Visit note: gear repair shop, two shifts.

They make single gears and small batches for presses and crushers. Much of it no hob can reach: external teeth close beside a shoulder, and internal teeth. They need a vertical gear shaping machine. With similar shops I expect to sell 40 a year.

**Work**
- Steel up to 900 N/mm², outside diameter to 500 mm, module to 8.
- Face width to 100 mm for external teeth, 60 mm for internal.
- Blank and fixture together up to 350 kg.
- 70 strokes a minute or slower for the coarsest work, at least 400 for the finest.
- A gear of 50 teeth, module 4, 40 mm wide, in 15 minutes.
- ISO 1328 class 8 as cut.

**What they own and will keep**
- Disc cutters of 100 mm pitch diameter and 44.45 mm bore.
- Fixtures that centre in a 110 mm bore and clamp in 14 mm T-slots.

**Site**
- 400 V three-phase, fused at 16 A.
- Roof beams at 2,600 mm; a 5 tonne crane.
- They load from benches, so the work table's face should lie 800 to 900 mm above the floor.
- Neat cutting oil. It must stay out of the gearing under the work, and nobody should have to shovel chips out of the machine.

**Running**
- 10,000 hours at full rate before an overhaul.
- A power cut in mid-gear must not spoil the tooth spacing; they have scrapped expensive blanks that way.
- Opening a door over moving gearing must stop the stroke within 2 seconds.

**Price**
They would pay about €120,000, so it should cost us no more than €70,000 to make.

The designer's answer:

The largest gear sets the travel. At module 8 a 500 mm blank has a 484 mm pitch circle, so with a 100 mm cutter the axes stand (484 + 100)/2 = 292 mm apart, or 322 mm with the work drawn back by 30. I give the saddle 355 mm. Teeth are 2.25 × 8 = 18 mm deep. A 100 mm face with 12.5 mm of overrun at each end makes a 125 mm stroke. For the cut I allow 3.2 mm² of chip at 2,500 N/mm², which is 8 kN. With 400 kg on the table, its bearings carry 12 kN.

**What slides and what stands**

Either the column or the table must travel. Column, top housing and head come to about 1.7 t by estimate; saddle and table to about 0.5 t, plus 350 kg of work. I move the table. The price is an index drive that has to follow it, through a splined shaft into the table's worm.

The ways lie 632 mm high and the table's face at 855 mm. The worm wheel fits into those 223 mm, between two taper roller bearings.

The frame is three hollow iron castings, bolted and dowelled: bed, column and top housing. Filling the bed with concrete would damp it well, but its envelope is 0.914 × 1.64 × 0.55 = 0.82 m³. Filling half of that adds about 1 t, and 4.2 t becomes 5.2 t on a 5 t crane.

**Stroking a spindle that also turns**

A crank over the spindle is the obvious drive. The drawbar already ends at 2,316 mm. A rod of 250 mm and a 170 mm crank disc reach 2,316 + 250 − 62.5 + 85 = 2,589 mm, which leaves 11 mm under the beams for cover and bearings. So the crank goes into the column. It pulls a rocker, whose toothed sector drives rings cut round the 90 mm spindle. Ring teeth let the spindle turn while it strokes. A spring under the hood balances the ram with 340 N at the top and 1,260 N at the bottom.

At 63 strokes a minute a 4.7 kW motor gives 0.85 × 4,700/6.64 = 602 N m at the crank. With a throw of 61.5 mm that is 9.8 kN, enough for cut and spring, which take 8 + 0.8 = 8.8 kN at mid-stroke. A 7.5 kW motor would still pull with 8.3 kN at 120 strokes, but draws about 15 A by itself on a 16 A supply. I keep 4.7 kW and accept less force at higher rates.

Two sliding clusters and a 35:100 pair give 63, 120, 235 and 444 strokes a minute from 1,440 rev/min. Teeth that slide into mesh are pointed.

On the return the cutter must clear the work. Moving the table back and forth would shake up to 850 kg at 444 strokes a minute. I swing the head instead, about 350 kg, on trunnions in line with the cutter's worm, so the worm mesh is not disturbed. A twin face cam shifts it by 0.37 mm at 550 mm below the pivot. That gives 0.48 mm at the cutter at the top of the stroke and 0.56 mm at the bottom. Two disc spring stacks load the head, and two knobs at the front reverse their pull for internal teeth.

**Tooth spacing that survives a power cut**

Two servo axes would need no change gears, but after a power cut they must find each other again in a half-cut gear. A gear train cannot lose its place. Cutter and table therefore share one shaft, each through a worm, with change gears between. The table's wheel has a 540 mm pitch circle, larger than any work's, so its errors shrink on the way to the tooth. Both master worms are duplex: their thread thickens along its length, and ground rings shift them to set the backlash at 0.04 mm.

With 90:30 feed gears the cutter turns 1/600 of a turn a stroke, 0.52 mm at its pitch circle.

**Holding the depth**

A cylinder acting straight on the saddle would need a stop for every pass. I put a wedge cam between them, with a steep approach, a 1:4 feed of 20 mm and three level lands that leave 2, 0.5 and 0 mm to cut. The first two lands are 7 mm long, on which a 35 mm roller has 4.8 mm of level travel. A cylinder that stops 2 mm off the middle of that changes nothing, and there the thrust of an external cut has no slope to push the wedge back along. The setter dials the depth on the saddle's left side, where a worm turns a nut on the saddle's screw, 0.01 mm a division.

**Oil and chips**

The lid under the table carries a lip 26 mm above a drained moat, and the lip reaches up into a groove in the table. Oil and chips run through the bed's sloping well into a side tank, where an auger lifts the chips into a tray.

**Making 40 a year**

Forty sets a year pay for patterns, not for dies. The large frames are cast in iron from foam patterns, stress relieved and milled. The smaller doors, console and motor guard are cast in aluminium; rocker and forks are sand castings with 1.5° of draft. Most shafts are turned from bar, the speed gearbox's steel gears hobbed or shaped and case-hardened, cabinet and tanks folded from sheet. The cost aim decides the table's wheel: only the rim is bronze. Its hub is iron, which saves about 23 kg of bronze.

I buy motors, pumps, cylinders, valves, rolling bearings, cam followers, belts, disc springs, shaft seals and switchgear.

**Order of assembly**

The bed is levelled and takes the hydraulic tank and the infeed. The column gets its index train and main shaft on the bench, then is lowered and bolted. The saddle comes complete with its table and slides on from the front. The head is lowered between the column's cheeks and stands on packing until its trunnions are in. The top housing follows, then cutter worm, gearbox, motor and belts. Change gears, side and rear doors, coolant tank, cabinet and wiring come last.

**Check against the brief**

- *Diameter and module:* met for size; 322 mm of 355 used, 20 mm of feed for 18. At module 8, though, the 90:30 feed gears would take about π/2 × 8 × 18 × 60/2,920 = 4.6 mm² of chip, not 3.2. An 80:40 pair brings that to 3.1 mm², but its 40-tooth gear isn't in the model yet.
- *External face:* missed for coarse teeth. The 125 mm stroke suits a 100 mm face, but the 90 mm spindle follows the cutter down beside the work, with its nose 39 mm above the cutting edge. At module 8 and with a 100 mm cutter, the work's tips come within 50 − 8 = 42 mm of the cutter's axis, and the spindle needs 45 mm. That leaves 39 − 12.5 = 26 mm of face. The full 100 mm holds up to module 4 with a new cutter and up to module 3 with one ground back by 10 mm, or at module 8 with a 112 mm cutter. Internal teeth have the same limit. The spindle's lower end, with its bush and seal, must shrink to 80 mm, which clears the tips by 42 − 40 = 2 mm, or by 1 mm once a cutter with 6° of relief is ground back by 10 mm, but keeps only (80/90)⁴ = 62% of the stiffness. Taken as 80 mm thick throughout with a 44 mm bore, and held at the lower bush's mouth and 540 mm higher, the spindle would then bend at the bottom of the stroke by 8,000 × 50 × (174²/2 + 174 × 540/3)/(210,000 × 1.83 × 10⁶) = 0.05 mm under the full cut, and by less in the last one, which is 0.5 mm deep. Whether class 8 bears that, and where the slim end should stop, has still to be worked out. A full-width blank must stand 73 mm off the table, and the coolant nozzle must then be swung clear of its top.
- *Internal teeth:* to be tested. The wedge then works backwards, and only the holding cylinder resists the thrust, with π/4 × 40² × 4 = 5.0 kN at 40 bar. The lands then lie at the start of the feed, so what holds the last passes at their depth has still to be worked out.
- *Beside a shoulder:* not shown. The cutter's 64 mm nut hangs 14 mm below the cutting edge, so a shoulder there may stand only 50 − 32 = 18 mm outside the pitch circle. The buyer must be asked how large the shoulders are and what run-out they leave; larger ones need another nut.
- *350 kg:* to be tested. The bearings are chosen for 400 kg plus the cut; the lid should sag about 0.015 mm.
- *Stroke rates:* met, 63 and 444; how much the machine shakes at 444 with a full stroke is to be tested.
- *15 minutes:* to be tested. Two turns of the work take 2 × 628/0.52/235 = 10.3 minutes, plus infeed. A third turn would make it 15.4, so the cycle must pass over the first land. The first turn then cuts with about π/2 × 4 × 9 × 50/1,200 × 2,500 = 5,900 N, while at a 65 mm stroke the motor's steady pull is 2.6 × 125/65 = 5.0 kN, of which the spring takes about 0.8. Whether the flywheel supplies the rest must be calculated before the test.
- *Class 8:* to be tested.
- *Cutters and fixtures:* met; seat 44.443 mm, table bore 110 mm, six 14 mm slots.
- *Supply:* met in running; main, hydraulic, coolant and auger motors, the brake and the control take 9.8 + 1.9 + 0.45 + 0.45 + 0.3 + 0.8 = 13.7 A. The main motor's direct start is to be tested on their fuses.
- *Height, mass, table height:* met; 2,326 mm, 4,200 kg, 855 mm. The hood lifts off under the beams only with the ram down.
- *10,000 hours:* to be tested. With 2.8 kN from the springs, 1 kN of thrust on the cutter at the bottom of the stroke and the head's 3.4 kN of weight about 150 mm in front of its trunnions, one relief roller would carry (2.8 × 637 + 1 × 834 + 3.4 × 150)/550 = 5.7 kN against a rating of 40 kN, about 6,500 hours at top rate. So for external teeth the setter turns both knobs 33° back from their stops. That moves them by 3.5 × 33/360 = 0.32 mm and leaves a pull of 3.3 − 1.5 = 1.8 kN, and that roller carries (1.8 × 637 + 1 × 834 + 3.4 × 150)/550 = 4.5 kN, about 13,800 hours. For internal teeth the springs pull with 4.1 − 0.7 = 3.4 kN against the head's weight, and the other roller carries (3.4 × 637 + 1 × 834 − 3.4 × 150)/550 = 4.5 kN too. Whether the knobs keep their place at top rate is part of the test.
- *Power cut:* met for the spacing, which gears and toothed clutches hold without power.
- *Stop in 2 seconds:* to be tested. The five doors over gearing have interlocks, and the motor's 60 N m brake should need about 1.2 s.
- *Oil and chips:* missed for chips, to be tested for oil. The well slopes 15° but its chute only 6°, so the oil must wash the chips along. The tray holds about 1.4 litres and needs emptying often, and chips thrown beside the ways must be brushed out. The largest gear alone sheds π × 484 × 18 × 100/2 mm³ = 1.4 litres of solid steel, so a slotted chute must replace the tray and lead the chips into a bin on the floor beside the tank that holds a whole gear's loose chips. Still to be worked out are the chute's slope, as the auger's outlet lies only 147 mm above the tank's rim, and the room that loose chips take.
- *Cost:* not costed; the parts have to be priced against the €70,000 before release. Iron hub, change gears instead of servo axes, castings without dies and bought units serve it.

Weak spots I accept: at mid-stroke, with full throw, the motor's steady pull falls to 5.2, 2.6 and 1.4 kN in the three faster gears, spring included. The machine carries one set of six change gears, so other tooth numbers need more. Short edges are left square and want deburring by hand. One I do not accept: the cutting space itself has no guard, and that must be settled before sale. It needs an enclosure that turns thrown chips back into the well, with a door that stays locked until the ram stands still. How it goes round a table that travels 355 mm and is loaded by crane has still to be worked out.

The model that follows doesn't have these four yet. They come next, all before its release:

1. Enclose table and cutter.
2. Slim the spindle's lower end, with its bush and seal.
3. Add the chip chute and its bin.
4. Add the 40-tooth feed gear for module 8.

design.py (build123d, millimetres) builds the pieces and their assembly, and ends with product, the parts list, where each made piece names the folder of its shop programs. Part 1 of 10:

FILE: design.py
import math
from collections import defaultdict
from contextlib import contextmanager
from functools import cache
from typing import NamedTuple

from build123d import *


# Vertical gear shaper for work to 500 mm, module 8. The cutter spindle is the z axis; the table slides along y.
LEFT, RIGHT, FRONT, BACK, DOWN, UP = (Vector(v) for v in ((-1, 0, 0), (1, 0, 0), (0, -1, 0), (0, 1, 0), (0, 0, -1), (0, 0, 1)))
ADD, CUT, HOME, CENTRE = Mode.ADD, Mode.SUBTRACT, Location(), (0, 0)
STANDING, HANGING = (Align.CENTER, Align.CENTER, Align.MIN), (Align.CENTER, Align.CENTER, Align.MAX)


def both(half, middle=0):
    return middle - half, middle + half


def polar(r, degrees):
    return r * math.cos(math.radians(degrees)), r * math.sin(math.radians(degrees))


def circle(d, count, start=0):
    return [polar(d / 2, start + 360 * k / count) for k in range(count)]


def grid(us, vs):
    return [(u, v) for u in us for v in vs]


def seat(at, out, across=None):
    """The place of a piece whose z points along out; on a wall its y points up unless across gives its x."""
    if across is None:
        across = RIGHT if abs(Vector(out).Z) > 0.99 else UP.cross(Vector(out))
    return Plane(at, x_dir=across, z_dir=out).location


class Screws(NamedTuple):
    """A set of screws: spots on the joint face at seat, and grip from there to the heads."""
    standard: str
    d: int
    length: int
    seat: Location
    spots: list
    grip: float

    def on(self, frame):
        return [frame.inverse() * self.seat * Pos(u, v) for u, v in self.spots]


def along_x(y, z, across=BACK):
    """Places of shafts and of what they carry: the piece's z is then the machine's x, or y."""
    return seat((0, y, z), RIGHT, across)


def along_y(x, z, across=UP):
    return seat((x, 0, z), BACK, across)


class Door(NamedTuple):
    """A cast door about its seat, hinged on its +x edge at two heights."""
    seat: Location
    width: float
    height: float
    depth: float
    hinges: tuple
    knob: tuple = None  # a door without a pull knob has a latch
    skin: float = 6


class Fork(NamedTuple):
    """A speed fork: the x of its rail, and the y of its cluster, its finger, its hub's ends and its detent."""
    rail: float
    cluster: float
    finger: float
    hub: tuple
    detent: float


class Follower(NamedTuple):
    """A cam follower: its ring, diameter and length of its stud and of its eccentric collar, its thread's length, and the wall that it is clamped in."""
    d: float
    width: float
    stud: tuple
    collar: tuple
    thread: float
    grip: float


class Port(NamedTuple):
    """A pipe port on a piece's face, and the depths of its drilling and its thread."""
    piece: str
    at: tuple
    out: Vector
    depth: float = 20
    thread: float = 15


# ---------------------------------------------------------------- standard sizes
PITCH = {3: 0.5, 4: 0.7, 5: 0.8, 6: 1, 8: 1.25, 10: 1.5, 12: 1.75, 16: 2, 20: 2.5, 24: 3, 30: 3.5}
CLEAR = {3: 3.4, 4: 4.5, 5: 5.5, 6: 6.6, 8: 9, 10: 11, 12: 13.5, 16: 17.5, 20: 22}
COUNTERBORE = {5: 10, 6: 11, 8: 14, 10: 18, 12: 20, 16: 26, 20: 33}
CAP_HEAD = {4: (7, 3), 5: (8.5, 4), 6: (10, 5), 8: (13, 6), 10: (16, 8), 12: (18, 10), 16: (24, 14), 20: (30, 17)}  # diameter, key
PAN_HEAD = {3: (5.6, 2.4), 4: (8, 3.1), 5: (9.5, 3.7)}  # diameter, height
HEX = {6: (10, 4, 5.2), 8: (13, 5.3, 6.8), 10: (16, 6.4, 8.4), 12: (18, 7.5, 10.8), 16: (24, 10, 14.8), 20: (30, 12.5, 18), 24: (36, 15, 21.5)}  # flats, head, nut
KEYS = {19: (6, 6, 32, 3.5, 2.8), 32: (10, 8, 36, 5, 3.3), 38: (10, 8, 36, 5, 3.3), 45: (14, 9, 36, 5.5, 3.8), 50: (14, 9, 100, 5.5, 3.8),
        60: (18, 11, 32, 7, 4.4), 140: (18, 11, 32, 7, 4.4)}  # DIN 6885: width, height, length, depth in shaft, depth in hub
BEARINGS = {"6205": (25, 52, 15), "6008": (40, 68, 15), "32008": (40, 68, 19), "32211": (55, 100, 26.75),
            "32213": (65, 120, 32.75), "32926": (130, 180, 32), "32930": (150, 210, 38)}  # bore, outside, width
LOCK_NUTS = {11: (55, 75, 11), 26: (130, 165, 21), 28: (140, 180, 22)}  # KM: thread, outside, width
MOTORS = {132: (260, 385, 38, 80, 216, 140, 89, 12, 15), 80: (156, 235, 19, 40, 125, 100, 50, 10, 10)}  # IEC feet: body, length, shaft, its length, holes across, along, first hole, hole, foot
MOTOR_KEY = {132: 60, 80: 22}  # middle of the key, from the shoulder
PLAY, GRIP, FLOAT, PIN_FIT = 0.04, 0.03, 0.1, 0.02  # running clearance, interference, end float, pin holes reamed under size
SEAT_FIT, SPINDLE_FIT = 0.02, 0.03  # m5 under a bearing: on the shafts, on the work spindle
BALL_FIT, BALL_FLOAT = 0.01, 0.3  # k5 under a ball bearing; room for a gearbox shaft to grow
CLOSE_IN = 0.05  # the head's bushes are ground this much over size, and close to size as they are pressed in
HOUSINGS = {name: outside - (0 if name.startswith("6") else 0.03 if outside < 100 else 0.04)
            for name, (_, outside, _) in BEARINGS.items()}  # H6 round a ball bearing, which can slide; N7 round a taper roller bearing
DRAFT, CAST_R = 1.5, 2.5  # degrees on sand castings, and the radius in their corners
EDGE_BREAK, SPOT_FACE = 0.5, (18, 1)  # on cut edges that a hand meets; diameter and depth under a screw's head on a cast skin
DOWEL_SLOT = (18, 5.5)  # length and corners of the slot for the second dowel of a pair
GASKET_T, GASKET_GAP, CORD, DOWEL = 1.5, 1.25, 2.5, (12, 40)  # gaskets free and fitted, O-ring cord
GLANDS = {12: (15, 5.7), 16: (19, 8), 20: (24, 10.6), 25: (29, 14.1)}  # thread, pitch 1.5: flats, cable
SHAFT_SEALS = {40: (52, 7), 90: (110, 8), 130: (160, 12), 240: (270, 15)}  # DIN 3760, shaft: outside, width
PRESSURE, BACKLASH, WORM_BACKLASH = math.radians(20), 0.05, 0.25  # teeth are thinned by BACKLASH modules
PIN_D, SQUARE, COLLAR_L, G_EIGHTH, G_QUARTER, G_HALF = 6, 17, 18, 9.73, 13.16, 20.96
PIPE_THREADS, RUN_OUT = {G_EIGHTH: "G1/8", G_QUARTER: "G1/4", G_HALF: "G1/2"}, 2  # pitches of core hole under a blind thread

# ---------------------------------------------------------------- bed
WALL, CORNER = 20, 45  # wall thickness
BASE_X, REAR_Y = 457, 845
BED_FRONT, BED_RIGHT, RIM_Z, RIM_W, TROUGH_Z = -795, 440, 550, 22, 530
PEDESTAL_Y, PEDESTAL_Z = -88, 624
WAY_Z, WAY_UNDER, WAY_Y = 632, 600, (-716, 372)
LEFT_WAY, RIGHT_WAY, WELL_X = (-252, -136), (140, 239), 150
CHUTE_Y, CHUTE_Z = (130, 290), (215, 330)
LIFT_HOLE, LIFT_STUD = (-680, 380), (780, 477)  # y, z
LIFT_SHANK, LIFT_THREAD, LIFT_BOSS = (40, 25), (-76, -31), (76, 80)  # diameter and length; ends of the M30
ANCHOR_Y = (-678, 750)
DRAIN_PLUGS = [(780, 214), (325, 40), (325, 92)]  # y, z
WAY_NECK, DECK_Z, BED_DOWELS = 15, TROUGH_Z - 25, [(-415, 20), (415, 680)]  # deck and dowels

# ---------------------------------------------------------------- column and top housing
COLUMN_Y, FACE_Y, CHEEK_X, CHEEK_Z = 68, -90, 436, 1077
SEAM_Z, TOP_X, TOP_Z, FLANGE = 1581, 442, 1932, 25
TUNNEL_X, TUNNEL_Z, TUNNEL_WALL = 380, 922, (395, 417)
RECESS_R, RECESS_Z, VENT_X, VENT_Z = 280, 1020, 228, (1488, 1650)
SLOT_X, SLOT_WALL, SLOT_Y = 167, 193, 235
FRONT_WALL, REAR_WALL = (320, 345), (715, 740)  # bearing walls
GEAR_WALL, GEAR_BOSS = (-385, -360), -402  # behind the change gears
LID_X, LID_Y, LID_T, TOP_DOWELS = (-380, 400), (240, 810), 8, [(-392, 20), (392, 660)]
SIDE_PAD_Y, SIDE_PAD_Z, LID_R = (72, 729), 1903, 12
LID_Z, HATCH_D, HATCH_T = TOP_Z - LID_T - GASKET_GAP, (210, 265), 4
CRANK_HOLE, CRANK_HATCH = (106, 190), (124, 232)  # the hand hole to crank and rod, and its cover
MAIN_CAP, MAIN_CAP_ROOM = (146, 20), (88, 16)  # over the main shaft's lock nut

# ---------------------------------------------------------------- saddle and table; y is measured from the table's axis
TABLE_Y, TRAVEL = -135, 355
TABLE_D, TABLE_Z, TABLE_BORE, SKIRT_D, TABLE_UNDER = 500, 855, 110, 630, 815
SLOTS, SLOT_ANGLE, SLOT_START, SLOT_FLOOR = 6, 36, 82, 831
T_SLOT = [(side * u, SLOT_FLOOR + v) for side in (1, -1)
          for u, v in ((12, 0), (12, 9.5), (7, 9.5), (7, 24 - EDGE_BREAK), (8 + EDGE_BREAK, 25))[::side]]  # 14, DIN 650
TABLE_EYES, TABLE_EYE_DEPTH = circle(365, 4, 15), 20  # M12, for fixtures and eye bolts
OIL_RIM_D, OIL_RIM_Z, RIM_GAP = 708, 872, 192
SADDLE_X, SADDLE_Y, SADDLE_Z, SADDLE_FLOOR = (-368, 308), (-391, 330), (622, 816), 653
PLATE_T, GIB_T, KEEPER_W, KEEPER_T = 6, 8, 48, 16
TABLE_LID_D, TABLE_LID_Z = 600, 790
LOWER_BEARING_Z, UPPER_BEARING_Z, TABLE_HUB_Z = 625, 762, (712, 748)
HUB_DISH, HUB_DISH_Z = (95, 205), 738  # radii and floor of the dish in the wheel hub, which the lid's ring reaches into
LID_TOP_Z, LID_DOWEL, LID_DOWELS = TABLE_UNDER - 2, (8, 16), circle(578, 2, 45)  # reamed through lid and saddle once the table runs true
WORM_MODULE, WORM, WHEEL_W = 3, (48, 1), 36  # worms: pitch diameter, starts
TABLE_TEETH, TABLE_WORM_Z, TABLE_WORM_FRONT = 180, 742, -175
DUPLEX, INDEX_BACKLASH, WORM_RING = (9.35, 9.5), 0.04, 5  # leads of a master worm's two flanks: 1 of shift takes up 0.016
MOAT_Z, LIP_Z, LID_RING_Z, SPINDLE_FLANGE_D = TABLE_LID_Z + 8, TABLE_UNDER + 9, TABLE_LID_Z + 3.5, 240  # the drained moat under the table, and its inner lip
LID_LEAD_L, LID_LEAD_ANGLE = 2.5, 20  # the saddle's lead-in for the lid's O-ring, ISO 3601-2
LID_MOUTH_R = TABLE_LID_D / 2 + LID_LEAD_L * math.tan(math.radians(LID_LEAD_ANGLE))
LID_MOUTH = [(TABLE_LID_D / 2, MOAT_Z - LID_LEAD_L), (LID_MOUTH_R, MOAT_Z), (LID_MOUTH_R, SADDLE_Z[1])]
SPOUT, SCREW_WIPER_T = (200, 158, 28), 6  # width, height and cheeks of the chip spout
TABLE_SPLINE, SPLINE_L, WORM_BORE = (6, 21, 25, 5), 60, 26  # ISO 14
DEPTH_Y, DEPTH_Z, DEPTH_WORM, DEPTH_TEETH, DIVISIONS = -345, 752, (38, 4), 24, 100
SCREW_X, SCREW_D, SCREW_PITCH = -170, 30, 6  # Tr30 x 6: one turn of the dial is 1 mm
DEPTH_HELIX = math.asin(WORM_MODULE * DEPTH_WORM[1] / DEPTH_WORM[0])  # so steep that the module is taken across the teeth
SCREW_Z = DEPTH_Z - math.ceil((DEPTH_WORM[0] + WORM_MODULE * DEPTH_TEETH / math.cos(DEPTH_HELIX)) / 2)
SCREW_END, TUBE_D, TUBE_BOSS, NUT_L = -105, 56, (-310, -266), 70
TUBE_SEALS, SCREW_THREAD_END = {25: TUBE_BOSS[1] - 10, TUBE_D: SADDLE_Y[1] - 20}, 392  # bore: y of its O-ring
NUT_GREASE_Y = SADDLE_Y[1] - 12  # a nipple behind the oil rim feeds the nut through a groove round its tube
NUT_NIPPLE, DEPTH_OILER = Pos(SCREW_X - 10, NUT_GREASE_Y, SADDLE_Z[1]), (SCREW_X, DEPTH_Y)
WHEEL_SEAT, WHEEL_FLANGE, SPINDLE_SEAL_Z, SPINDLE_BOSS = (480, 744), 420, 664, (236, (600, 677))  # diameter, z
WAY_FEEDS, OIL_GROOVE = grid((sum(LEFT_WAY) / 2, sum(RIGHT_WAY) / 2), both(150)), (8, 2, 64)  # width, depth, length across
WAY_PIPES, STANDPIPE_H, JET_D = [(x + math.copysign(28, x), y) for x, y in WAY_FEEDS], 68, 0.4  # the worm still dips at their mouths
SADDLE_DRAIN, SADDLE_FILLER, SADDLE_EYES, LID_EYES = (0, -230), (262, 280), circle(632, 2, 58), circle(400, 2)
DEPTH_LUGS, DEPTH_WHEEL_W = (SCREW_X - 49, SCREW_X + 29), 20
DEPTH_RIM = [(r, side * (DEPTH_WHEEL_W / 2 - z)) for side in (-1, 1) for r, z in ((0, 0), (37, 0), (43, 4))[::-side]]  # chamfered teeth
DOG_X, DOG_Y, DOG_HALF, STOP_D = 294, -215, 22, 26
STOP_PIN = (DOG_X - 4, DOG_Y - TRAVEL - DOG_HALF - STOP_D / 2)
DIAL_D, DIAL_X, GIB_Z = 78, (SADDLE_X[0] - 31, SADDLE_X[0] - 8.5), 612
NUT_D, WORM_L, CAP_SPIGOT, DEPTH_PINS, DIAL_SCREW = 45, 66, 5, (24, -38), 17
TICK_W, TICK_DEPTH, TICK_L, WORM_END = 0.5, 0.3, 6, SADDLE_Y[1] + 12
SADDLE_PANE, HEAD_PANE, PANE_T = ((114, 53), 10), ((96, 34), 16), 3  # opening, corner

# ---------------------------------------------------------------- infeed
INFEED, FEED_STROKE, WEDGE_SLOPE, APPROACH_SLOPE = 30, 120, 0.25, 0.5  # the steep part covers the first 10, in the air
WEDGE_LANDS, LAND_L = (2, 0.5, 0), 7  # level lands on which the roller rests during each pass: the depth that they leave, and their length
BOX_X, BOX_Y, BOX_Z, BOX_LID = (-228, 20), (428, 645), 728, 25
MOTOR_SLOT, MOTOR_SLOT_HEAD = (10, 17), (16, 7)  # T-slots 10, DIN 650, that the setting motor slides on: width and depth of the slot and of its head room
T_NUT, T_NUT_FOOT = (9.6, 12), (15, 6)  # DIN 508 M8: widths and heights
SQUARE_NUTS = {12: (18, 10)}  # DIN 557: flats, height
WEDGE_X, WEDGE_Y, WEDGE_Z, WEDGE_W = (-195, -15), 470, (644, 670), 30
SLIDE_W, SLIDE_Y, NUT_WELL_D, TRANSDUCER = 60, (432, 590), 38, (40, 45)
SLIDE_PLAY = 0.08  # across the slide, which only pushes and pulls: the ways guide the saddle
INFEED_ROLLER = Follower(35, 18, (16, 32.5), (20, 14), 17, 22)  # KRE 35
ROLLER_Y = WEDGE_Y + WEDGE_W + INFEED_ROLLER.d / 2 * math.hypot(1, APPROACH_SLOPE)
SLIDE_PIN, ROD_REACH = SLIDE_Y[0] + 18, (BOX_X[1] - WEDGE_X[1], BOX_Y[1] - SLIDE_Y[1])
ROD_THREAD = 14  # M14 x 1.5 on the cylinders' rods
GREASE_WAY, GREASE_GROOVE, NIPPLE_TAP = 5, (5, 1.5), 8  # drillings; width and depth of the grooves; depth of a nipple's thread
WEDGE_GREASE, WEDGE_GROOVES, SLIDE_GREASE_Y = Vector(-70, WEDGE_Y + 10, 634), (0, 45, 90, 135), 555
BOX_NIPPLES = [seat((WEDGE_GREASE.X, BOX_Y[1], WEDGE_GREASE.Z), BACK), seat((BOX_X[0], SLIDE_GREASE_Y, SCREW_Z), LEFT)]  # behind the rear door
BOX_WAYS = (BOX_Y[1] - WEDGE_GREASE.Y + GREASE_WAY, SCREW_X - BOX_X[0])  # depths of their drillings

# ---------------------------------------------------------------- head
HEAD_X, HEAD_Y, HEAD_Z = 158, (FACE_Y - 1, 100), (1075, 1845)
BARREL_D, BARREL_Z, HOOD_D, HOOD_Z, HOOD_T, HOOD_R = 320, (1680, 1885), 284, (2015, 2326), 2, 48
STRIP_X, STRIP_T, HEAD_WINDOW, OIL_CAP = (140, 202), 3, (-179, 1735), (-148, 1968)
STROKE, NOSE_Z, SPINDLE_D, SPINDLE_BUSH_D = 125, 1080, 90, 110
RAM_PLAY, GUIDE_PAD, GUIDE_PAD_AT, SILL_Z, SILL_FELT_T = 0.06, (100, 70), (-10, 1265), HEAD_Z[0] - 4, 5
PAD_SHIM = 0.5  # under each guide pad, picked in steps of 0.025 until the head hangs centred with its running clearance
PAD_FACE = SLOT_X - HEAD_X - PLAY / 2
GUTTER_D, GUTTER_Z, GUTTER_FLOOR, SPOUT_Z, SPOUT_X = (178, 216), (1824, 1848), 1832, 1856, (-177, -97)  # oil for the guide
MORSE_D, MORSE_TAPER, MORSE_L = 44.399, 0.0526, 129.5  # Morse 5
CUTTER_SEAT, CUTTER_Z, CUTTER_MODULE, CUTTER_TEETH = 44.443, (1041, 1063), 4, 25
LOWER_BUSH_Z, UPPER_BUSH_Z = (1090, 1235), (1585, 1675)
CUTTER_WHEEL, PIVOT_Z = 90, 1750  # the head swings about the cutter worm
PIVOT_Y = (WORM[0] + WORM_MODULE * CUTTER_WHEEL) / 2
TRUNNION_D, TRUNNION_X, TRUNNION_BUSH_D = 80, 108, 95
SLEEVE_D, SLEEVE_BORE, SLEEVE_Z, SLEEVE_SEATS = 160, 130, (1684, 2010), (1712, 1975)
GUIDE_Z, FIXED_GUIDE_Z, SPRING_Z, SPRING_D, SPRING_WIRE = (1835, 1975), (1700, 2000), (2022, 2280), 100, 8.5
WHEEL_ROOM, HOUSING_SPIGOT, MORSE_RELIEF, SLEEVE_RELIEF, OIL_BOSS_D = 286, 292, 38, (136, (1809, 1885)), 66
BUSH_BOSS_D, NECK_ROOM = 158, 222  # round the spindle's bushes, and the core round the upper one
SPRING_TURNS, SPRING_FREE = 9.5, 305  # 340 N at the top of the stroke, 1260 N at the bottom
GUIDE_PLAY, HOOD_PLAY, SPRING_PLATE_T = 0.2, 0.6, 10  # the fixed guide in its sleeve, the hood on its spigot
GUIDE_FILM, GUIDE_GIB_T, GUIDE_GIB_Y = 0.005, (6, 12), (46.5, 63.5)  # left on each face of the guide by its gib, which tapers 1:50
GIB_SCREW, GIB_SCREW_AT, GIB_FLATS = (10, 50), (-6, 57), (8, 8)  # hollow, M10 x 1: one turn takes up 0.02; flats: width, length
KNOB_X, KNOB_Z, KNOB_LEAN, KNOB_INDEX_X, BAR_T = 228, 1113, (-3, 68), 280, 20
STACK_L, KNOB_TRAVEL = (21, 22.8), 2  # knobs in: 3.8 kN before the bar, 1 kN behind it; knobs out, for internal teeth: 0.7 and 4.1
KNOB_Y, KNOB_RING_D, SPIGOT_D, PLUG_D = (FACE_Y - 51, FACE_Y - 14), 84, 45, 58
SPRING_COLLARS = (HEAD_Y[1] - STACK_L[0] - COLLAR_L / 2, HEAD_Y[1] + BAR_T + STACK_L[1] + COLLAR_L / 2)
KNOB_STOP_Y = FACE_Y + 44 + KNOB_TRAVEL + COLLAR_L / 2  # a collar that meets the nut when the knob is out
SLEEVE_BUSH_D, SLEEVE_THRUST, GUIDE_BORE, DRAWBAR_Z, OIL_FLUTE = 180, 5, 50, (1175, 2316), (4, 1)

# ---------------------------------------------------------------- stroke drive
MAIN_X, MAIN_Z, MAIN_D, MAIN_BEARINGS, MAIN_KEYS = 45, 1200, 60, (300, 752), (434, 645)
BULL_KEY_L, BULL_HUB_L, STUD_NECK, ROCKER_WELL_D = 110, 70, (20, 12), 24
ROCKER_X, ROCKER_Z, ROCKER_Y, ARM_Y, AXLE_D = 240, 1420, (-28, 145), (112, 144), 50
RACK_MODULE, SECTOR_TEETH, AXLE_SCREW_Y = 4, 100, ROCKER_Y[1] + 22
SECTOR_R = RACK_MODULE * SECTOR_TEETH / 2
SWING = math.degrees(STROKE / 2 / SECTOR_R)
CRANK_R = polar(SECTOR_R, SWING)[1]
CRANK_PIN = Vector(MAIN_X, 0, MAIN_Z + CRANK_R)
WRIST = Vector(ROCKER_X - polar(SECTOR_R, SWING)[0], 0, ROCKER_Z + CRANK_R)
ROD_L, ROD_Y, EYE_L, EYE_PIN = (WRIST - CRANK_PIN).length, (146, 182), 80, 36
DISC_D, DISC_Y, CAM_D, CAM_Y, CAM_LIFT = 170, (190, 230), 266, (230, 254), 0.37  # 0.5 of relief at the cutter
CAM_RAMP, CAM_LAND, CRANK_SLOT, CRANK_SLOT_END = (2, 70), 72, (25, 44), -18  # the ramp takes 35 degrees, within the overrun of the stroke
RELIEF_ROLLER = Follower(62, 28, (24, 49.5), (28, 22), 25, 30)
YOKE_X, CRANK_HEAD, STROKE_SCREW_X, STUD_END = (-120, -90), (14, 34), -68, 46
STROKE_SCREW = (12, 150)  # sets the throw of the crank, and is threaded all along
YOKE_FOOT, YOKE_L, SECTOR_W, SECTOR_SPAN, ROCKER_HUB_D = (both(43), (-55, 30)), 211, 50, (-6.5, 8.5), 88  # span in teeth
EYE_D, NIPPLE_D, NIPPLE_SEAT, OILER, GUIDE_OILERS = 66, 6, 32, (6, 6), grid((6,), both(58))  # oiler: diameter, length
ROLLERS_Y = (CAM_Y[0] - RELIEF_ROLLER.d / 2, CAM_Y[1] + RELIEF_ROLLER.d / 2 + PLAY)

FINE, COARSE, FACE, CLUSTER_GAP, GEAR_BORE = 3, 4, 22, 28, 45  # modules, face width
FIRST_PAIRS, SECOND_PAIRS, FINAL_PAIR = ((47, 43), (33, 57)), ((20, 92), (50, 62)), (35, 100)  # driver, driven
LAY_Z = MAIN_Z + COARSE * sum(FINAL_PAIR) / 2
CLUSTER_Z = LAY_Z + COARSE * sum(SECOND_PAIRS[0]) / 2
INPUT_X = MAIN_X + FINE * sum(FIRST_PAIRS[0]) / 2
CLUSTER_SPLINE, CLUSTER_L, SHIFT = (8, 42, 48, 8), 2 * FACE + CLUSTER_GAP, 46  # ISO 14
FIRST_Y, SECOND_Y, FINAL_Y, HUB_L = 595, 518, (657, 703), 20
FIXED_Y = {47: FIRST_Y, 33: FIRST_Y + CLUSTER_L + SHIFT, 92: SECOND_Y - SHIFT, 62: SECOND_Y + CLUSTER_L, 35: FINAL_Y[1]}  # outer faces
FIXED_WAY = {47: 1, 33: -1, 92: 1, 62: -1, 35: -1}  # the side that the hub is on
GEAR_KEY_Y = {teeth: y + FIXED_WAY[teeth] * (45 if teeth == FINAL_PAIR[0] else 21) for teeth, y in FIXED_Y.items()}
FINAL_W, GEAR_HUB_D, CLUSTER_NECK = FINAL_Y[1] - FINAL_Y[0], 72, 62
TOOTH_POINT, TOOTH_RIDGE = 0.6, 0.05  # teeth that slide into mesh are pointed over so many modules, to this part of their thickness
GEARBOX_BEARINGS = (FRONT_WALL[0] + CAP_SPIGOT, REAR_WALL[1] - CAP_SPIGOT - BEARINGS["6008"][2] - BALL_FLOAT)
BARRING_SQUARE = (756, 782)  # on the lay shaft, behind the interlocked rear door, which cannot shut over the crank
FORK_HUB_D, JAW_L, FINGER_SLOT = 30, 52, (-34, -11)
FINGER_D, FINGER_T, SELECTOR_TUBE_D, SELECTOR_TUBE_END = 20, 12, 30, -133
RAIL_D, RAIL_X, RAIL_Z, SELECTOR_ARM = 16, (-100, -145), 1688, 50
SELECTOR_SWING = math.degrees(math.asin(SHIFT / 2 / SELECTOR_ARM))
MOTOR_PAD, MOTOR_PLATE, MOTOR_Y, MOTOR_Z = 445, (441, 456), 740, 1745
MOTOR_SEAT, MOTOR_RECESS, BRAKE = 415, ((431, 739), (1596, 1894)), (180, 80)  # the plate is jacked 18 in and 21 out; brake: diameter, length
MOTOR_X, SETTING_Z = MOTOR_PLATE[1] + 132, BOX_Z + BOX_LID + 80
PULLEY_D, PULLEY_Y, BELTS, BELT_PITCH = 140, 762, 3, 12  # SPZ
BELT_EDGE, PULLEY_SCREW, SMALL_PULLEY_SCREW, PULLEY_KEY_Y = 8, 47, 23, PULLEY_Y + 36
SETTING_X, SETTING_Y, SETTING_PULLEYS, SETTING_BELT_Y = -88, 685, (63, 125), 694

# ---------------------------------------------------------------- feed and index trains
TRAIN_D, BUSH_D, BUSH_L, BUSH_FLANGE, LUG_T, LUG_R = 25, 32, 21, 4, 25, 30
MITRE_MODULE, MITRE_TEETH, MITRE_FACE, MITRE_FRONT, MITRE_PIN, MITRE_BACK, MITRE_HUB = 3, 30, 18, 35, 55, 62, 42
MITRE_WALL = MITRE_BACK + BUSH_FLANGE
FOOT_LUG_Z = TABLE_WORM_Z + MITRE_WALL + 2 * FLOAT  # the long table upright hangs on its top bush, with 0.4 of end play
DOG_D, DOG_L, DOG_SHIFT, DOG_GAP, GROOVE_W = 56, 7, 7.5, 1, 12
DOGS, DOG_BORE, DOG_LASH, DOG_POINT = 12, 34, 0.6, 30  # lash and the slope of the pointed ends, in degrees
FEED_WORM, FEED_TEETH, FEED_LUGS, FEED_WORM_SCREW, FEED_WHEEL_PIN = (90, 2), 40, (1150, 1230), 37, -30
CHANGE_MODULE, CHANGE_BORE, CHANGE_W = 2, 32, 20
FEED_GEARS, INDEX_GEARS, TRANSFER_TEETH = (90, 30), (60, 80, 80, 60), 45  # 0.52 a stroke; 50 teeth on the work
TRAIN_X = -(WORM[0] + WORM_MODULE * TABLE_TEETH) / 2
CROSS_Y = PIVOT_Y + FINE * TRANSFER_TEETH
FEED_X, FEED_Y = MAIN_X - (FEED_WORM[0] + WORM_MODULE * FEED_TEETH) / 2, CROSS_Y + CHANGE_MODULE * sum(FEED_GEARS) / 2
DROP_Y, INDEX_Z = TUNNEL_WALL[1] + MITRE_WALL, 1380
BANJO_L = CHANGE_MODULE * sum(INDEX_GEARS[:2]) / 2
BANJO_ANGLE = math.degrees(math.acos((DROP_Y - CROSS_Y) / 2 / BANJO_L))
STUD_Y, STUD_Z = (CROSS_Y + DROP_Y) / 2, INDEX_Z - polar(BANJO_L, BANJO_ANGLE)[1]
CHANGE_X = (GEAR_BOSS - 8 - 2 * CHANGE_W - 1, GEAR_BOSS - 8)
CHANGE_TAP_X = CHANGE_X[0] + 24  # floor of the thread for the end screw
FEED_RECESS = ((221, 556), (1600, PIVOT_Z + CHANGE_MODULE * (FEED_GEARS[0] + 2) / 2 + 8))  # y, z: 8 over the largest feed gear
SPLINE_LUG, FEED_RAIL, FEED_RAIL_Z, ECCENTRIC = 660, (-125, 545), (1730, 1845, 1890), 8.5
ECCENTRIC_SWING = math.degrees(math.asin(DOG_SHIFT / ECCENTRIC))
SLEEVE_NECK, STUD_D, NUT_ROOM, ECCENTRIC_X, REVERSER_ARM_Y = 41, 18, 11, -160, (CROSS_Y + 52, CROSS_Y + 72)
TRANSFER_X, TRANSFER_PIN = TRAIN_X + MITRE_BACK + FLOAT, 27
BANJO_BOSS_D = 2 * LUG_R - 0.15
TRANSFER_L = -SLOT_WALL - BUSH_FLANGE - TRANSFER_X
THROW_OFF, THROW_SPRING, THROW_SPRING_L, THROW_SPRING_FREE = 12, (43, 2.5, 4), 40, 56  # the hand shaft's way into mesh, against 24 to 42 N; spring: outside, wire, turns
HAND_LUG = DROP_Y - THROW_OFF - MITRE_WALL - LUG_T
HAND_COLLAR, SPLINE_COLLAR = HAND_LUG - THROW_SPRING_L - COLLAR_L / 2, SPLINE_LUG - BUSH_FLANGE - COLLAR_L / 2
ECCENTRIC_COLLAR = WALL - TOP_X + COLLAR_L / 2
ECCENTRIC_PIN, SPLINE_END, FEED_JOURNAL, FEED_WORM_L, FEED_WHEEL_W = (7.9, 12), TUNNEL_WALL[0] - 20, 16, 54, 24  # pin: diameter, length

# ---------------------------------------------------------------- detents of the four levers
DETENT, DETENT_BALL, DETENT_GAP, DETENT_BOSS = (10, 19), 6, 0.5, 26  # plunger: thread, length; its gap to the rail; its boss, from the rail's axis
NOTCH_DEPTH, NOTCH_FLOOR, NOTCH_SLOPE = 1.2, 1.5, math.radians(30)
NOTCH_BALL = RAIL_D / 2 - NOTCH_DEPTH - NOTCH_FLOOR / 2 * math.tan(NOTCH_SLOPE) + DETENT_BALL / 2 / math.cos(NOTCH_SLOPE)  # from the rail's axis
SHIFT_NOTCHES = (REAR_WALL[0] - 12 - SHIFT, REAR_WALL[0] - 12)
FEED_DETENT_Z = 14  # above the fork's jaw
FEED_NOTCHES = [PIVOT_Z + FEED_DETENT_Z + k * DOG_SHIFT for k in (-1, 0, 1)]
DIMPLE_R, DIMPLE_D = 70, 5  # 90 degree dimples in the table reverser's arm
NEUTRAL_Y, NEUTRAL_R = (687, 702), 104  # the flag on the table reverser's shaft

# ---------------------------------------------------------------- controls, doors and covers
HAND_Z = 1237
SELECTOR, FEED_LEVER, TABLE_LEVER_Z = (639, 1616), (669, 1756), 1660  # y, z
LEVER_RING, TOP_EYE = (88, 76), (5, 1645)  # the groove round each lever's seat: outside, inside; y and z of the lifting holes
FORKS = {"first": Fork(RAIL_X[0], FIRST_Y, SELECTOR[0] - SHIFT / 2, (FIRST_Y, REAR_WALL[0] - SHIFT), SHIFT_NOTCHES[0]),
         "second": Fork(RAIL_X[1], SECOND_Y, SELECTOR[0] + SHIFT / 2, (SECOND_Y + FACE, REAR_WALL[0]), SHIFT_NOTCHES[1])}
LEVER_ANGLES = {"first": 13, "second": -40, "feed": -30}  # up from the rear
LEVER_HUB_D, LEVER_HUB_L, LEVER_RODS, WAVE_GAP = 56, 27, (90, 126), 0.6
LEVER_TILTS = (16, 7)  # away from the wall, on a hub and on the selector tube: the balls of the speed levers pass 17 apart
ROD_END, BALL_END, UNDERCUT = 9.5, 16, (7.7, 2.5)  # M10 ends of the levers; diameter and width of their undercuts
LEVER_PIN, OUTER_HUB_X = 14, -BASE_X - LEVER_HUB_L - 2 * WAVE_GAP
TABLE_LEVER_SWING = math.degrees(math.asin(DOG_SHIFT / (PIVOT_Z - TABLE_LEVER_Z)))
DIMPLES = [(*polar(DIMPLE_R, k * TABLE_LEVER_SWING), REVERSER_ARM_Y[1]) for k in (-1, 0, 1)]
HINGE_OFF, HINGE_D, LEAF_SEAT, SKIN = 7, 12, (16, 44, 3.5), 6
FACED_SKIN = SKIN - SPOT_FACE[1]
HEAD_DOOR = Door(seat((0, -97, 1362), FRONT), 248, 291, 21, (-92, 88), skin=21)  # its back is flat, and sheds the oil inward
HEAD_MOUTH, HEAD_SEAL, HEAD_SEAL_T, HEAD_SEAL_GAP = ((-120, 100), (-100, 116)), ((-127, 106), (-110, 124)), 3, 2  # about the door's middle
HEAD_DRAIN_Z = LOWER_BUSH_Z[1] - 6  # the sill of the window to the crank chamber, under the rack room's floor
FEED_DOOR = Door(seat((-BASE_X, 397, 1700), LEFT), 378, 324, 25, (-90, 92), (-160, 12))
INDEX_DOORS = [Door(seat((-BASE_X, y, 1250), LEFT, across), 318, 510, 20, both(190), (-133, 0)) for y, across in ((242, FRONT), (562, BACK))]
REAR_DOOR = Door(seat((0, REAR_Y, 1103), BACK), 790, 925, 26, both(380), (-350, 100), 7)
DOOR_SWING = {"head door": 148, "feed door": 130, "front index door": 170, "rear index door": 100, "rear door": 136, "cabinet door": 214}
LATCH_X, LATCH_L, SIDE_KNOB = -108, 45, (-195, -120)
SIDE_COVER, LOUVRE_COVER, RIGHT_COVER = (445, 345, 31), (785, 350), (420, 360)
REAR_LOUVRES, BELT_COVER = (760, 590), (580, 290, 40)  # widths
GUARD_X, GUARD_Y, GUARD_Z, GUARD_LUG_T = 745, (200, 836), (1583, 1940), 18
GUARD_FLANGE_Z = (GUARD_Z[0], GUARD_Z[1] - 30)
GUARD_SEAT_X, GUARD_SEAT_Y = (MOTOR_PAD, MOTOR_PAD + 24), (GUARD_Y[0] - 28, GUARD_Y[0] - 5)  # rear rim and front flange are milled under the screws
CABINET_X, CABINET_Y, CABINET_Z, CABINET_DOOR, SHEET = (565, 762), (113, 813), (661, 1562), 16, 2
CABINET_W, CABINET_H, CABINET_DEPTH = (b - a for a, b in (CABINET_Y, CABINET_Z, CABINET_X))
CABINET_HINGES, CHANNEL_U, DIN_RAILS = (-320, 275), (-150, 250), (285, 85, -105)
PLATE_U, PLATE_V, DIN_U, DIN_L = (-326, 302), (-290, 410), 45, 400
DUCT, DUCT_V, DUCT_U = (40, 60, 540, 440), (385, 190, -15), 280  # width, height, lengths lying and upright
DUCT_MIDDLE, DUCT_PITCH, TIE_H = DUCT_U - (DUCT[0] + DUCT[2]) / 2, 25, 9
CABINET_LATCH, ISOLATOR = CABINET_W / 2 - 35, (300, 120)
MAINS_SPOT, MAINS_BOX, SUPPLY_BOX = (260, -190), (50, 50, 45), (56, 84, 120)
CONTACT_BLOCK, ISOLATOR_BODY, CONTROLLER, TOGGLE_BODY = (28, 36, 34), (56, 64, 60), (116, 90, 60), 24
CONSOLE_Y, CONSOLE_TOP, CONSOLE_LOW = (81, 417), Vector(-501, 0, 922), Vector(-558, 0, 652)
PANEL_W, PANEL_H, PANEL_T = CONSOLE_Y[1] - CONSOLE_Y[0], (CONSOLE_TOP - CONSOLE_LOW).length, 3
BLACK_BUTTONS, RED_BUTTONS = grid((-120, -72, 24, 72), (88,)), grid((-24, 120), (88,))
SELECTORS, STOP_BUTTON, PILOT_LAMP = grid((-105, 30), (20,)), (96, 20), (24, -38)
TOGGLES = [(-38, 20), *grid((-134, -111, -88, -64, -41, -18, 72, 120), (-38,)), *grid((24, 72, 120), (-94,))]
VALVE_PAD, CONSOLE_MOUTH = -470, (PANEL_W - 36, PANEL_H - 40, 15)
VALVE_PAD_Y, VALVE_PAD_Z = (CONSOLE_Y[1] + 6, 734), (PEDESTAL_Z + 4, 960)
PIPE_FLANGE, PIPE_KNEE, PIPE_END, PIPE_L = (378, 950), Vector(378, -38, 1027), Vector(-27, -80, 1027), 165
NOZZLE_D, NOZZLE_WALL, NOZZLE_START, NOZZLE_BEND = 18, 2.5, PIPE_L - 50, (30, 33)  # radius and drop of the bend
ARBOR_D, ARBOR_L, ARBOR_FLANGE, CRANK_REACH, GRIP_D = (82, 38), 90, 14, 100, 28
SOCKET_L, SOCKET_SQUARE_L = 100, 30  # the crank's socket carries its arm clear of the relief knob
TOOL_SPOTS, CRANK_HEADING = [(-331, -580), (-424, -595), (-330, -728)], -54  # arbor, crank, strap
SOCKET_BORE = 23  # behind the square of the crank's socket
TANK_X, TANK_Y, TANK_H = (472, 662), (-130, 810), 200
TANK_INSIDE = both((TANK_X[1] - TANK_X[0] - 3 * SHEET) / 2, SHEET / 2)
AUGER_FOOT, AUGER_SLOPE, AUGER_L, AUGER_D, AUGER_LEAD, AUGER_CORE = (150, 50), 42, 600, 96, 70, 34
FLIGHT = [(AUGER_CORE / 2 - 2, 0, 0), (AUGER_D / 2, 0, 2), (AUGER_D / 2, 0, 10), (AUGER_CORE / 2 - 2, 0, 12)]  # its section
AUGER_TIP, AUGER_FOOT_T, AUGER_JOURNAL, FLIGHT_START = 2, 20, TRAIN_D - 0.3, Pos(0, 0, 30) * Rot(0, 0, 40)
TROUGH_D, TROUGH_T, TROUGH_MOUTH, TROUGH_OUTLET = 108, 3, ((-108, -10), (0, AUGER_L - 130)), (both(32), both(36, AUGER_L - 60), 8)
PUMP_Y, WEIR_Y, CRADLES, OIL_TANK = 740, (20, 660), (90, 200), (560, 340, 200)
TANK_T, TANK_RIM, TANK_BOSS_D, CHIP_TRAY, TRAY_Y = 3, (22, 8), 32, (200, 150, 50), 578
TANK_TOP, FLIGHT_TURNS, AUGER_SOCKET = OIL_TANK[2] - GASKET_GAP - TANK_RIM[1], 7, (AUGER_L - 33, AUGER_L + 5)
SCALE_L, SCALE_W, SCALE_PAD = 400, 46, (-425, -340, 566)
SWITCH_X, SWITCH_Y, PLUNGER_Z, SENSOR_L = 362, (-622, -206), 58, 30
CONDUIT = [(372, -692, 568), (400, -716, 576), (440, -722, 592), (432, -756, 606), (380, -752, 598), (356, -736, TROUGH_Z)]
SCALE_TICKS = [(x, 6 if x % 50 else 12) for x in range(5 - SCALE_L // 2, SCALE_L // 2, 5)]  # place, length
BALL_D, BUTTON_D, TOGGLE_D, RAIL_H, TONGUE_T = 32, 22, 12, 7.5, 4
TONGUE_W, TONGUE_RAMP = 18, (1.5, 20)  # depth and angle of its lead-in

# ---------------------------------------------------------------- places that several pieces share
SADDLE = Pos(0, TABLE_Y, 0)
TABLE = SADDLE * Rot(0, 0, SLOT_ANGLE)
MAIN, LAY, CLUSTERS, INPUT = along_y(MAIN_X, MAIN_Z), along_y(MAIN_X, LAY_Z), along_y(MAIN_X, CLUSTER_Z), along_y(INPUT_X, CLUSTER_Z)
ROCKER = along_y(ROCKER_X, ROCKER_Z, WRIST - Vector(ROCKER_X, 0, ROCKER_Z))
ROD = seat(CRANK_PIN + BACK * (sum(ROD_Y) / 2), WRIST - CRANK_PIN, BACK)
MAIN_MOTOR = seat((MOTOR_X, MOTOR_Y, MOTOR_Z), BACK, UP)
SETTING_MOTOR = seat((SETTING_X, SETTING_Y, SETTING_Z), BACK)
MAIN_BELT, SETTING_BELT = Vector(MOTOR_X - INPUT_X, 0, MOTOR_Z - CLUSTER_Z), Vector(TRAIN_X - SETTING_X, 0, TABLE_WORM_Z - SETTING_Z)
BANJO = seat((GEAR_WALL[0], DROP_Y, INDEX_Z), LEFT, (0, STUD_Y - DROP_Y, STUD_Z - INDEX_Z))
CABINET = seat((CABINET_X[0], sum(CABINET_Y) / 2, sum(CABINET_Z) / 2), RIGHT)
PANEL = seat((CONSOLE_TOP + CONSOLE_LOW) / 2 + BACK * (sum(CONSOLE_Y) / 2), FRONT.cross(CONSOLE_TOP - CONSOLE_LOW), FRONT)
PIPE = seat(PIPE_KNEE, PIPE_END - PIPE_KNEE)
TANK = Pos(sum(TANK_X) / 2, sum(TANK_Y) / 2, 0)

AUGER = seat((sum(TANK_X) / 2, *AUGER_FOOT), (0, *polar(1, AUGER_SLOPE)), RIGHT)
POWER_PACK = Pos(0, 620, WALL)
SCALE = seat((-401, SCALE_PAD[1], 606), (-1, 0, 1), FRONT)
CYLINDERS = {"Feed": (seat((BOX_X[1], 495, sum(WEDGE_Z) / 2), RIGHT), FEED_STROKE), "Holding": (seat((SCREW_X, BOX_Y[1], SCREW_Z), BACK), INFEED + 2)}  # place, stroke
WHEEL = seat((0, 0, PIVOT_Z), UP, BACK)
LEVER_ROD, TUBE_ROD = (Pos(26, 0, 16) * Rot(0, -tilt, 0) * seat((0, 0, 0), RIGHT, BACK) for tilt in LEVER_TILTS)  # on their hubs
KNOB_HANDLE = seat((25, 0, 24), (4, 0, 1), BACK)
BULL_GEAR, TABLE_PULLEY = MAIN * Pos(0, 0, FINAL_Y[1]) * Rot(180, 0, 0), along_y(TRAIN_X, TABLE_WORM_Z, DOWN) * Pos(0, 0, SETTING_BELT_Y)

# ---------------------------------------------------------------- milled edges that are broken: both ends, and the ways that the two faces look
COLUMN_BEVELS = [*(([(VALVE_PAD, y, z) for z in VALVE_PAD_Z], LEFT, out) for y, out in zip(VALVE_PAD_Y, (FRONT, BACK))),
                 *(([(VALVE_PAD, y, z) for y in VALVE_PAD_Y], LEFT, out) for z, out in zip(VALVE_PAD_Z, (DOWN, UP))),
                 ([(BASE_X, y, SEAM_Z) for y in (COLUMN_Y, REAR_Y)], RIGHT, UP), ([(-BASE_X, y, SEAM_Z) for y in (SIDE_PAD_Y[1], REAR_Y)], LEFT, UP)]
TOP_BEVELS = [*(([(-BASE_X, y, z) for z in (SEAM_Z, SIDE_PAD_Z)], LEFT, out) for y, out in zip(SIDE_PAD_Y, (FRONT, BACK))),
              ([(-BASE_X, y, SIDE_PAD_Z) for y in SIDE_PAD_Y], LEFT, UP),
              *(([(x, y, TOP_Z) for y in (LID_Y[0] + LID_R, LID_Y[1] - LID_R)], out, UP) for x, out in zip(LID_X, (RIGHT, LEFT))),
              *(([(x, y, TOP_Z) for x in (LID_X[0] + LID_R, LID_X[1] - LID_R)], out, UP) for y, out in zip(LID_Y, (BACK, FRONT)))]

# ---------------------------------------------------------------- sensors of the automatic cycle
CRANK_FLAG, TABLE_FLAG = seat((MAIN_X + 178, FINAL_Y[1], MAIN_Z), BACK), seat((TRAIN_X - 44, SETTING_BELT_Y, TABLE_WORM_Z), FRONT)
PROXIMITY, PROXIMITY_GAP, FLAG_H = (12, 45), 1, 6  # M12 x 1, length; a screw's head is the flag
SENSORS = {  # piece, place of the sensing face, and from there to the lock nut
    "crank top": ("Column", CRANK_FLAG * Pos(0, 0, FLAG_H + PROXIMITY_GAP), REAR_WALL[1] - FINAL_Y[1] - FLAG_H - PROXIMITY_GAP),
    "table count": ("Column", TABLE_FLAG * Pos(0, 0, FLAG_H + PROXIMITY_GAP), SETTING_BELT_Y - SPLINE_LUG - FLAG_H - PROXIMITY_GAP),
    "table neutral": ("Top housing", seat((TRAIN_X, NEUTRAL_Y[1] + PROXIMITY_GAP, TABLE_LEVER_Z + NEUTRAL_R), BACK), REAR_WALL[1] - NEUTRAL_Y[1] - PROXIMITY_GAP),
}

# ---------------------------------------------------------------- oil and coolant lines
OIL_LID_Z, BLOCK_H, PORT_Z, FITTING_L, CYLINDER_SIDE, CYLINDER_BASE = WALL + OIL_TANK[2] + 8, 60, 852, 26, 63, 125
VALVE_BLOCK, FILLER, DISTRIBUTOR = Pos(-150, 640, OIL_LID_Z), Pos(-40, 735, OIL_LID_Z), seat((-SLOT_WALL, 590, 1850), LEFT)
CRANK_DISTRIBUTOR, MITRE_PAN, MITRE_PAN_Z = seat((-90, FRONT_WALL[0], 1440), FRONT), (124, 128, 40), 680
DISTRIBUTORS = {"Oil distributor": (DISTRIBUTOR, 80, grid(range(64, -65, -16), (5,))),  # place, half its length, outlets
                "Crank oil distributor": (CRANK_DISTRIBUTOR, 50, grid((-20, 0, 20), (5,)))}
RELIEF_DRAIN = (-35, 0)  # under the valve block
OIL_PAN = Pos(TRAIN_X, TUNNEL_WALL[1] + MITRE_PAN[1] / 2, MITRE_PAN_Z)
BED_DUCT, RISER, RISER_Z, RISER_D, COOLANT_Y = (-335, 765), (-345, 785), 1850, 42, 200
VALVE_PORTS = {"A": 473, "B": 497, "T": 521, "P": 545, "in": 620, "out": 650}  # y
TANK_BOSSES = {"Sight glass": POWER_PACK * seat((253, OIL_TANK[1] / 2, 150), BACK), "Tank plug": POWER_PACK * seat((253, OIL_TANK[1] / 2, 28), BACK)}
COOLANT_DRAIN = seat((sum(TANK_X) / 2, TANK_Y[1], 26), BACK)
PORTS = {
    "pump": Port("Hydraulic pump", (78, 620, 120), LEFT),
    "supply": Port("Valve block", (-150, 640, OIL_LID_Z), DOWN),
    **{name: Port("Valve block", (x, 665, OIL_LID_Z + BLOCK_H), UP) for name, x in (("infeed", -180), ("lubrication", -150), ("holding", -120))},
    **{name: Port("Oil tank lid", (x, 745, OIL_LID_Z), UP) for name, x in (("return", -230), ("drain", 235))},
    **{name: Port("Column", (WALL - BASE_X, y, PORT_Z), RIGHT, 0, WALL - BASE_X - VALVE_PAD) for name, y in VALVE_PORTS.items()},
    "sump": Port("Column", (300, 680, TUNNEL_Z), DOWN),
    "nozzle": Port("Column", (BASE_X, COOLANT_Y, PIPE_FLANGE[1]), RIGHT, BASE_X - PIPE_FLANGE[0]),
    "coolant": Port("Coolant pump", (sum(TANK_X) / 2, PUMP_Y + 50, TANK_H + 34), BACK),
    "oil": Port("Oil distributor", (DISTRIBUTOR * Pos(-80, 0, 15)).position, BACK),
    "guide feed": Port("Oil distributor", (DISTRIBUTOR * Pos(80, 0, 15)).position, FRONT),
    "crank feed": Port("Oil distributor", (DISTRIBUTOR * Pos(30, -22, 15)).position, DOWN, 24),
    "crank oil": Port("Crank oil distributor", (CRANK_DISTRIBUTOR * Pos(-50, 0, 15)).position, LEFT),
    "guide oil": Port("Top housing", (-SLOT_WALL, 0, SPOUT_Z), LEFT, 0),
}
for name, (place, stroke) in CYLINDERS.items():
    for end, z in (("rod", 31), ("cap", CYLINDER_BASE + stroke - 19)):
        PORTS[f"{name.lower()} {end}"] = Port(f"{name} cylinder case", (place * Pos(0, CYLINDER_SIDE / 2, z)).position, UP)
HOSES = {  # what is ordered, outside diameter
    "pressure": ("hydraulic hose DN6, SAE 100R7, 190 bar", 12), "lubrication": ("nylon hose 8x5", 8), "drip": ("nylon hose 6x4", 6),
    "drain": ("nylon hose 12x9", 12), "coolant": ("PU hose 16x11", 16),
}
LINES = [  # hose, port, the places and ties that it passes, port
    ("pressure", "pump", [(-70, 630, 115)], "supply"),
    ("pressure", "infeed", [(-270, 715, 440), (-356, 755, 570), ("sole", 1), (-398, 762, 760), ("left wall", 0), (-395, 645, 810), (-346, 604, 820), (-358, 558, 842)], "P"),
    ("pressure", "A", [(-360, 450, 878), ("tunnel wall", 3), ("tunnel wall", 4), (235, 480, 820)], "feed cap"),
    ("pressure", "B", [(-365, 480, 856), (-315, 446, 864), ("tunnel wall", 6), ("tunnel wall", 5), (40, 470, 810)], "feed rod"),
    ("pressure", "T", [(-370, 533, 864), (-354, 570, 872), (-370, 608, 864)], "in"),
    ("pressure", "out", [(-372, 680, 856), (-355, 772, 810), ("sole", 0), (-354, 778, 570), (-260, 760, 400)], "return"),
    ("pressure", "holding", [(-210, 720, 450), (-316, 768, 570), (-316, 768, 680), (-280, 778, 790), (-205, 783, 805)], "holding cap"),
    ("lubrication", "lubrication", [(-235, 700, 445), (-334, 747, 570), (-335, 747, 680), (-335, 752, 900), (-305, 775, 1060), ("rear wall upright", 4),
                        (-330, 762, 1300), ("rear wall upright", 5), (-325, 770, 1500), (-338, 792, 1570), (-340, 792, 1650), (-335, 792, 1790), (-270, 788, RISER_Z + 6), (-211, 745, RISER_Z + 4)], "oil"),
    ("drip", "guide feed", [("slot wall", 0), ("slot wall", 1), (-245, 145, 1848), (-295, 60, 1850), (-272, 5, SPOUT_Z)], "guide oil"),
    ("drip", "crank feed", [("slot wall upright", 0), (-207, 520, 1530), (-215, 400, 1455), (-212, 325, 1440)], "crank oil"),
    ("drain", "sump", [(318, 730, 780), (335, 765, 660), (335, 765, 560), (275, 755, 400)], "drain"),
    ("coolant", "coolant", [(560, 886, 305), (494, 845, 485), (478, 770, 630), ("right wall", 0), ("right wall", 1), (478, 285, 682), (510, 215, 755), (540, 200, 892)], "nozzle"),
]
OIL_SOCKET, OIL_CUP_X, OIL_TUBE = (32, 40), -180, (6, 1, 15)  # tube: diameter, wall, bend radius
ROLLER_X = YOKE_X[1] + 1 + RELIEF_ROLLER.width / 2
GEAR_MIDDLE = {teeth: y + FIXED_WAY[teeth] * FACE / 2 for teeth, y in FIXED_Y.items()}
OIL_RISE, OIL_OVER_Z, OIL_JET_Z = 67, 1910, 1815  # the gearbox's pipes rise so far from the wall, cross it, and end over the gears
OIL_JETS = {  # x and y of each mesh beyond the wall
    "Feed oil pipe": (-100, FEED_Y),
    **{f"{speed} lay oil pipe": (MAIN_X, GEAR_MIDDLE[driven]) for speed, (_, driven) in zip(("Slow", "Fast"), SECOND_PAIRS)},
    **{f"{speed} input oil pipe": (MAIN_X + FINE * driven / 2, GEAR_MIDDLE[driver]) for speed, (driver, driven) in zip(("Fast", "Slow"), FIRST_PAIRS)},
    "Pinion oil pipe": (MAIN_X + 60, sum(FINAL_Y) / 2),
}
OIL_RUNS = {  # for each outlet: its pipe, how far this stands out, and its corners as far as where the oil falls
    "Oil distributor": (
        ("Trunnion oil pipe", 67, [(-260, PIVOT_Y, 1875), (OIL_CUP_X, PIVOT_Y, 1875), (OIL_CUP_X, PIVOT_Y, 1845)]),
        ("Reverser oil pipe", -TRAIN_X - SLOT_WALL, [(TRAIN_X, CROSS_Y, 1855), (TRAIN_X, CROSS_Y, 1805)]),
        ("Index oil pipe", MITRE_FRONT - TRAIN_X - SLOT_WALL, [(TRAIN_X - MITRE_FRONT, DROP_Y, z) for z in (1855, SEAM_Z)]),
        *((name, OIL_RISE, [(-SLOT_WALL - OIL_RISE, DISTRIBUTOR.position.Y - u, OIL_OVER_Z), (*jet, OIL_OVER_Z), (*jet, OIL_JET_Z)])
          for (u, _), (name, jet) in zip(DISTRIBUTORS["Oil distributor"][2][3:], sorted(OIL_JETS.items(), key=lambda item: item[1][1])))),
    "Crank oil distributor": (
        ("Front roller oil pipe", FRONT_WALL[0] - ROLLERS_Y[0], [(ROLLER_X, ROLLERS_Y[0], MAIN_Z + 45)]),
        ("Rear roller oil pipe", 60, [(ROLLER_X, ROLLERS_Y[1], MAIN_Z + 45)]),
        ("Rocker oil pipe", 65, [(ROCKER_X, FRONT_WALL[0] - 65, 1510), (ROCKER_X, sum(ROCKER_Y) / 2, 1510), (ROCKER_X, sum(ROCKER_Y) / 2, 1475)])),
}
OIL_PIPES = {name: [(place * Pos(*outlet, z)).position for z in (OIL_SOCKET[0], reach)] + [Vector(corner) for corner in onward]
             for unit, (place, _, outlets) in DISTRIBUTORS.items() for outlet, (name, reach, onward) in zip(outlets, OIL_RUNS[unit])}
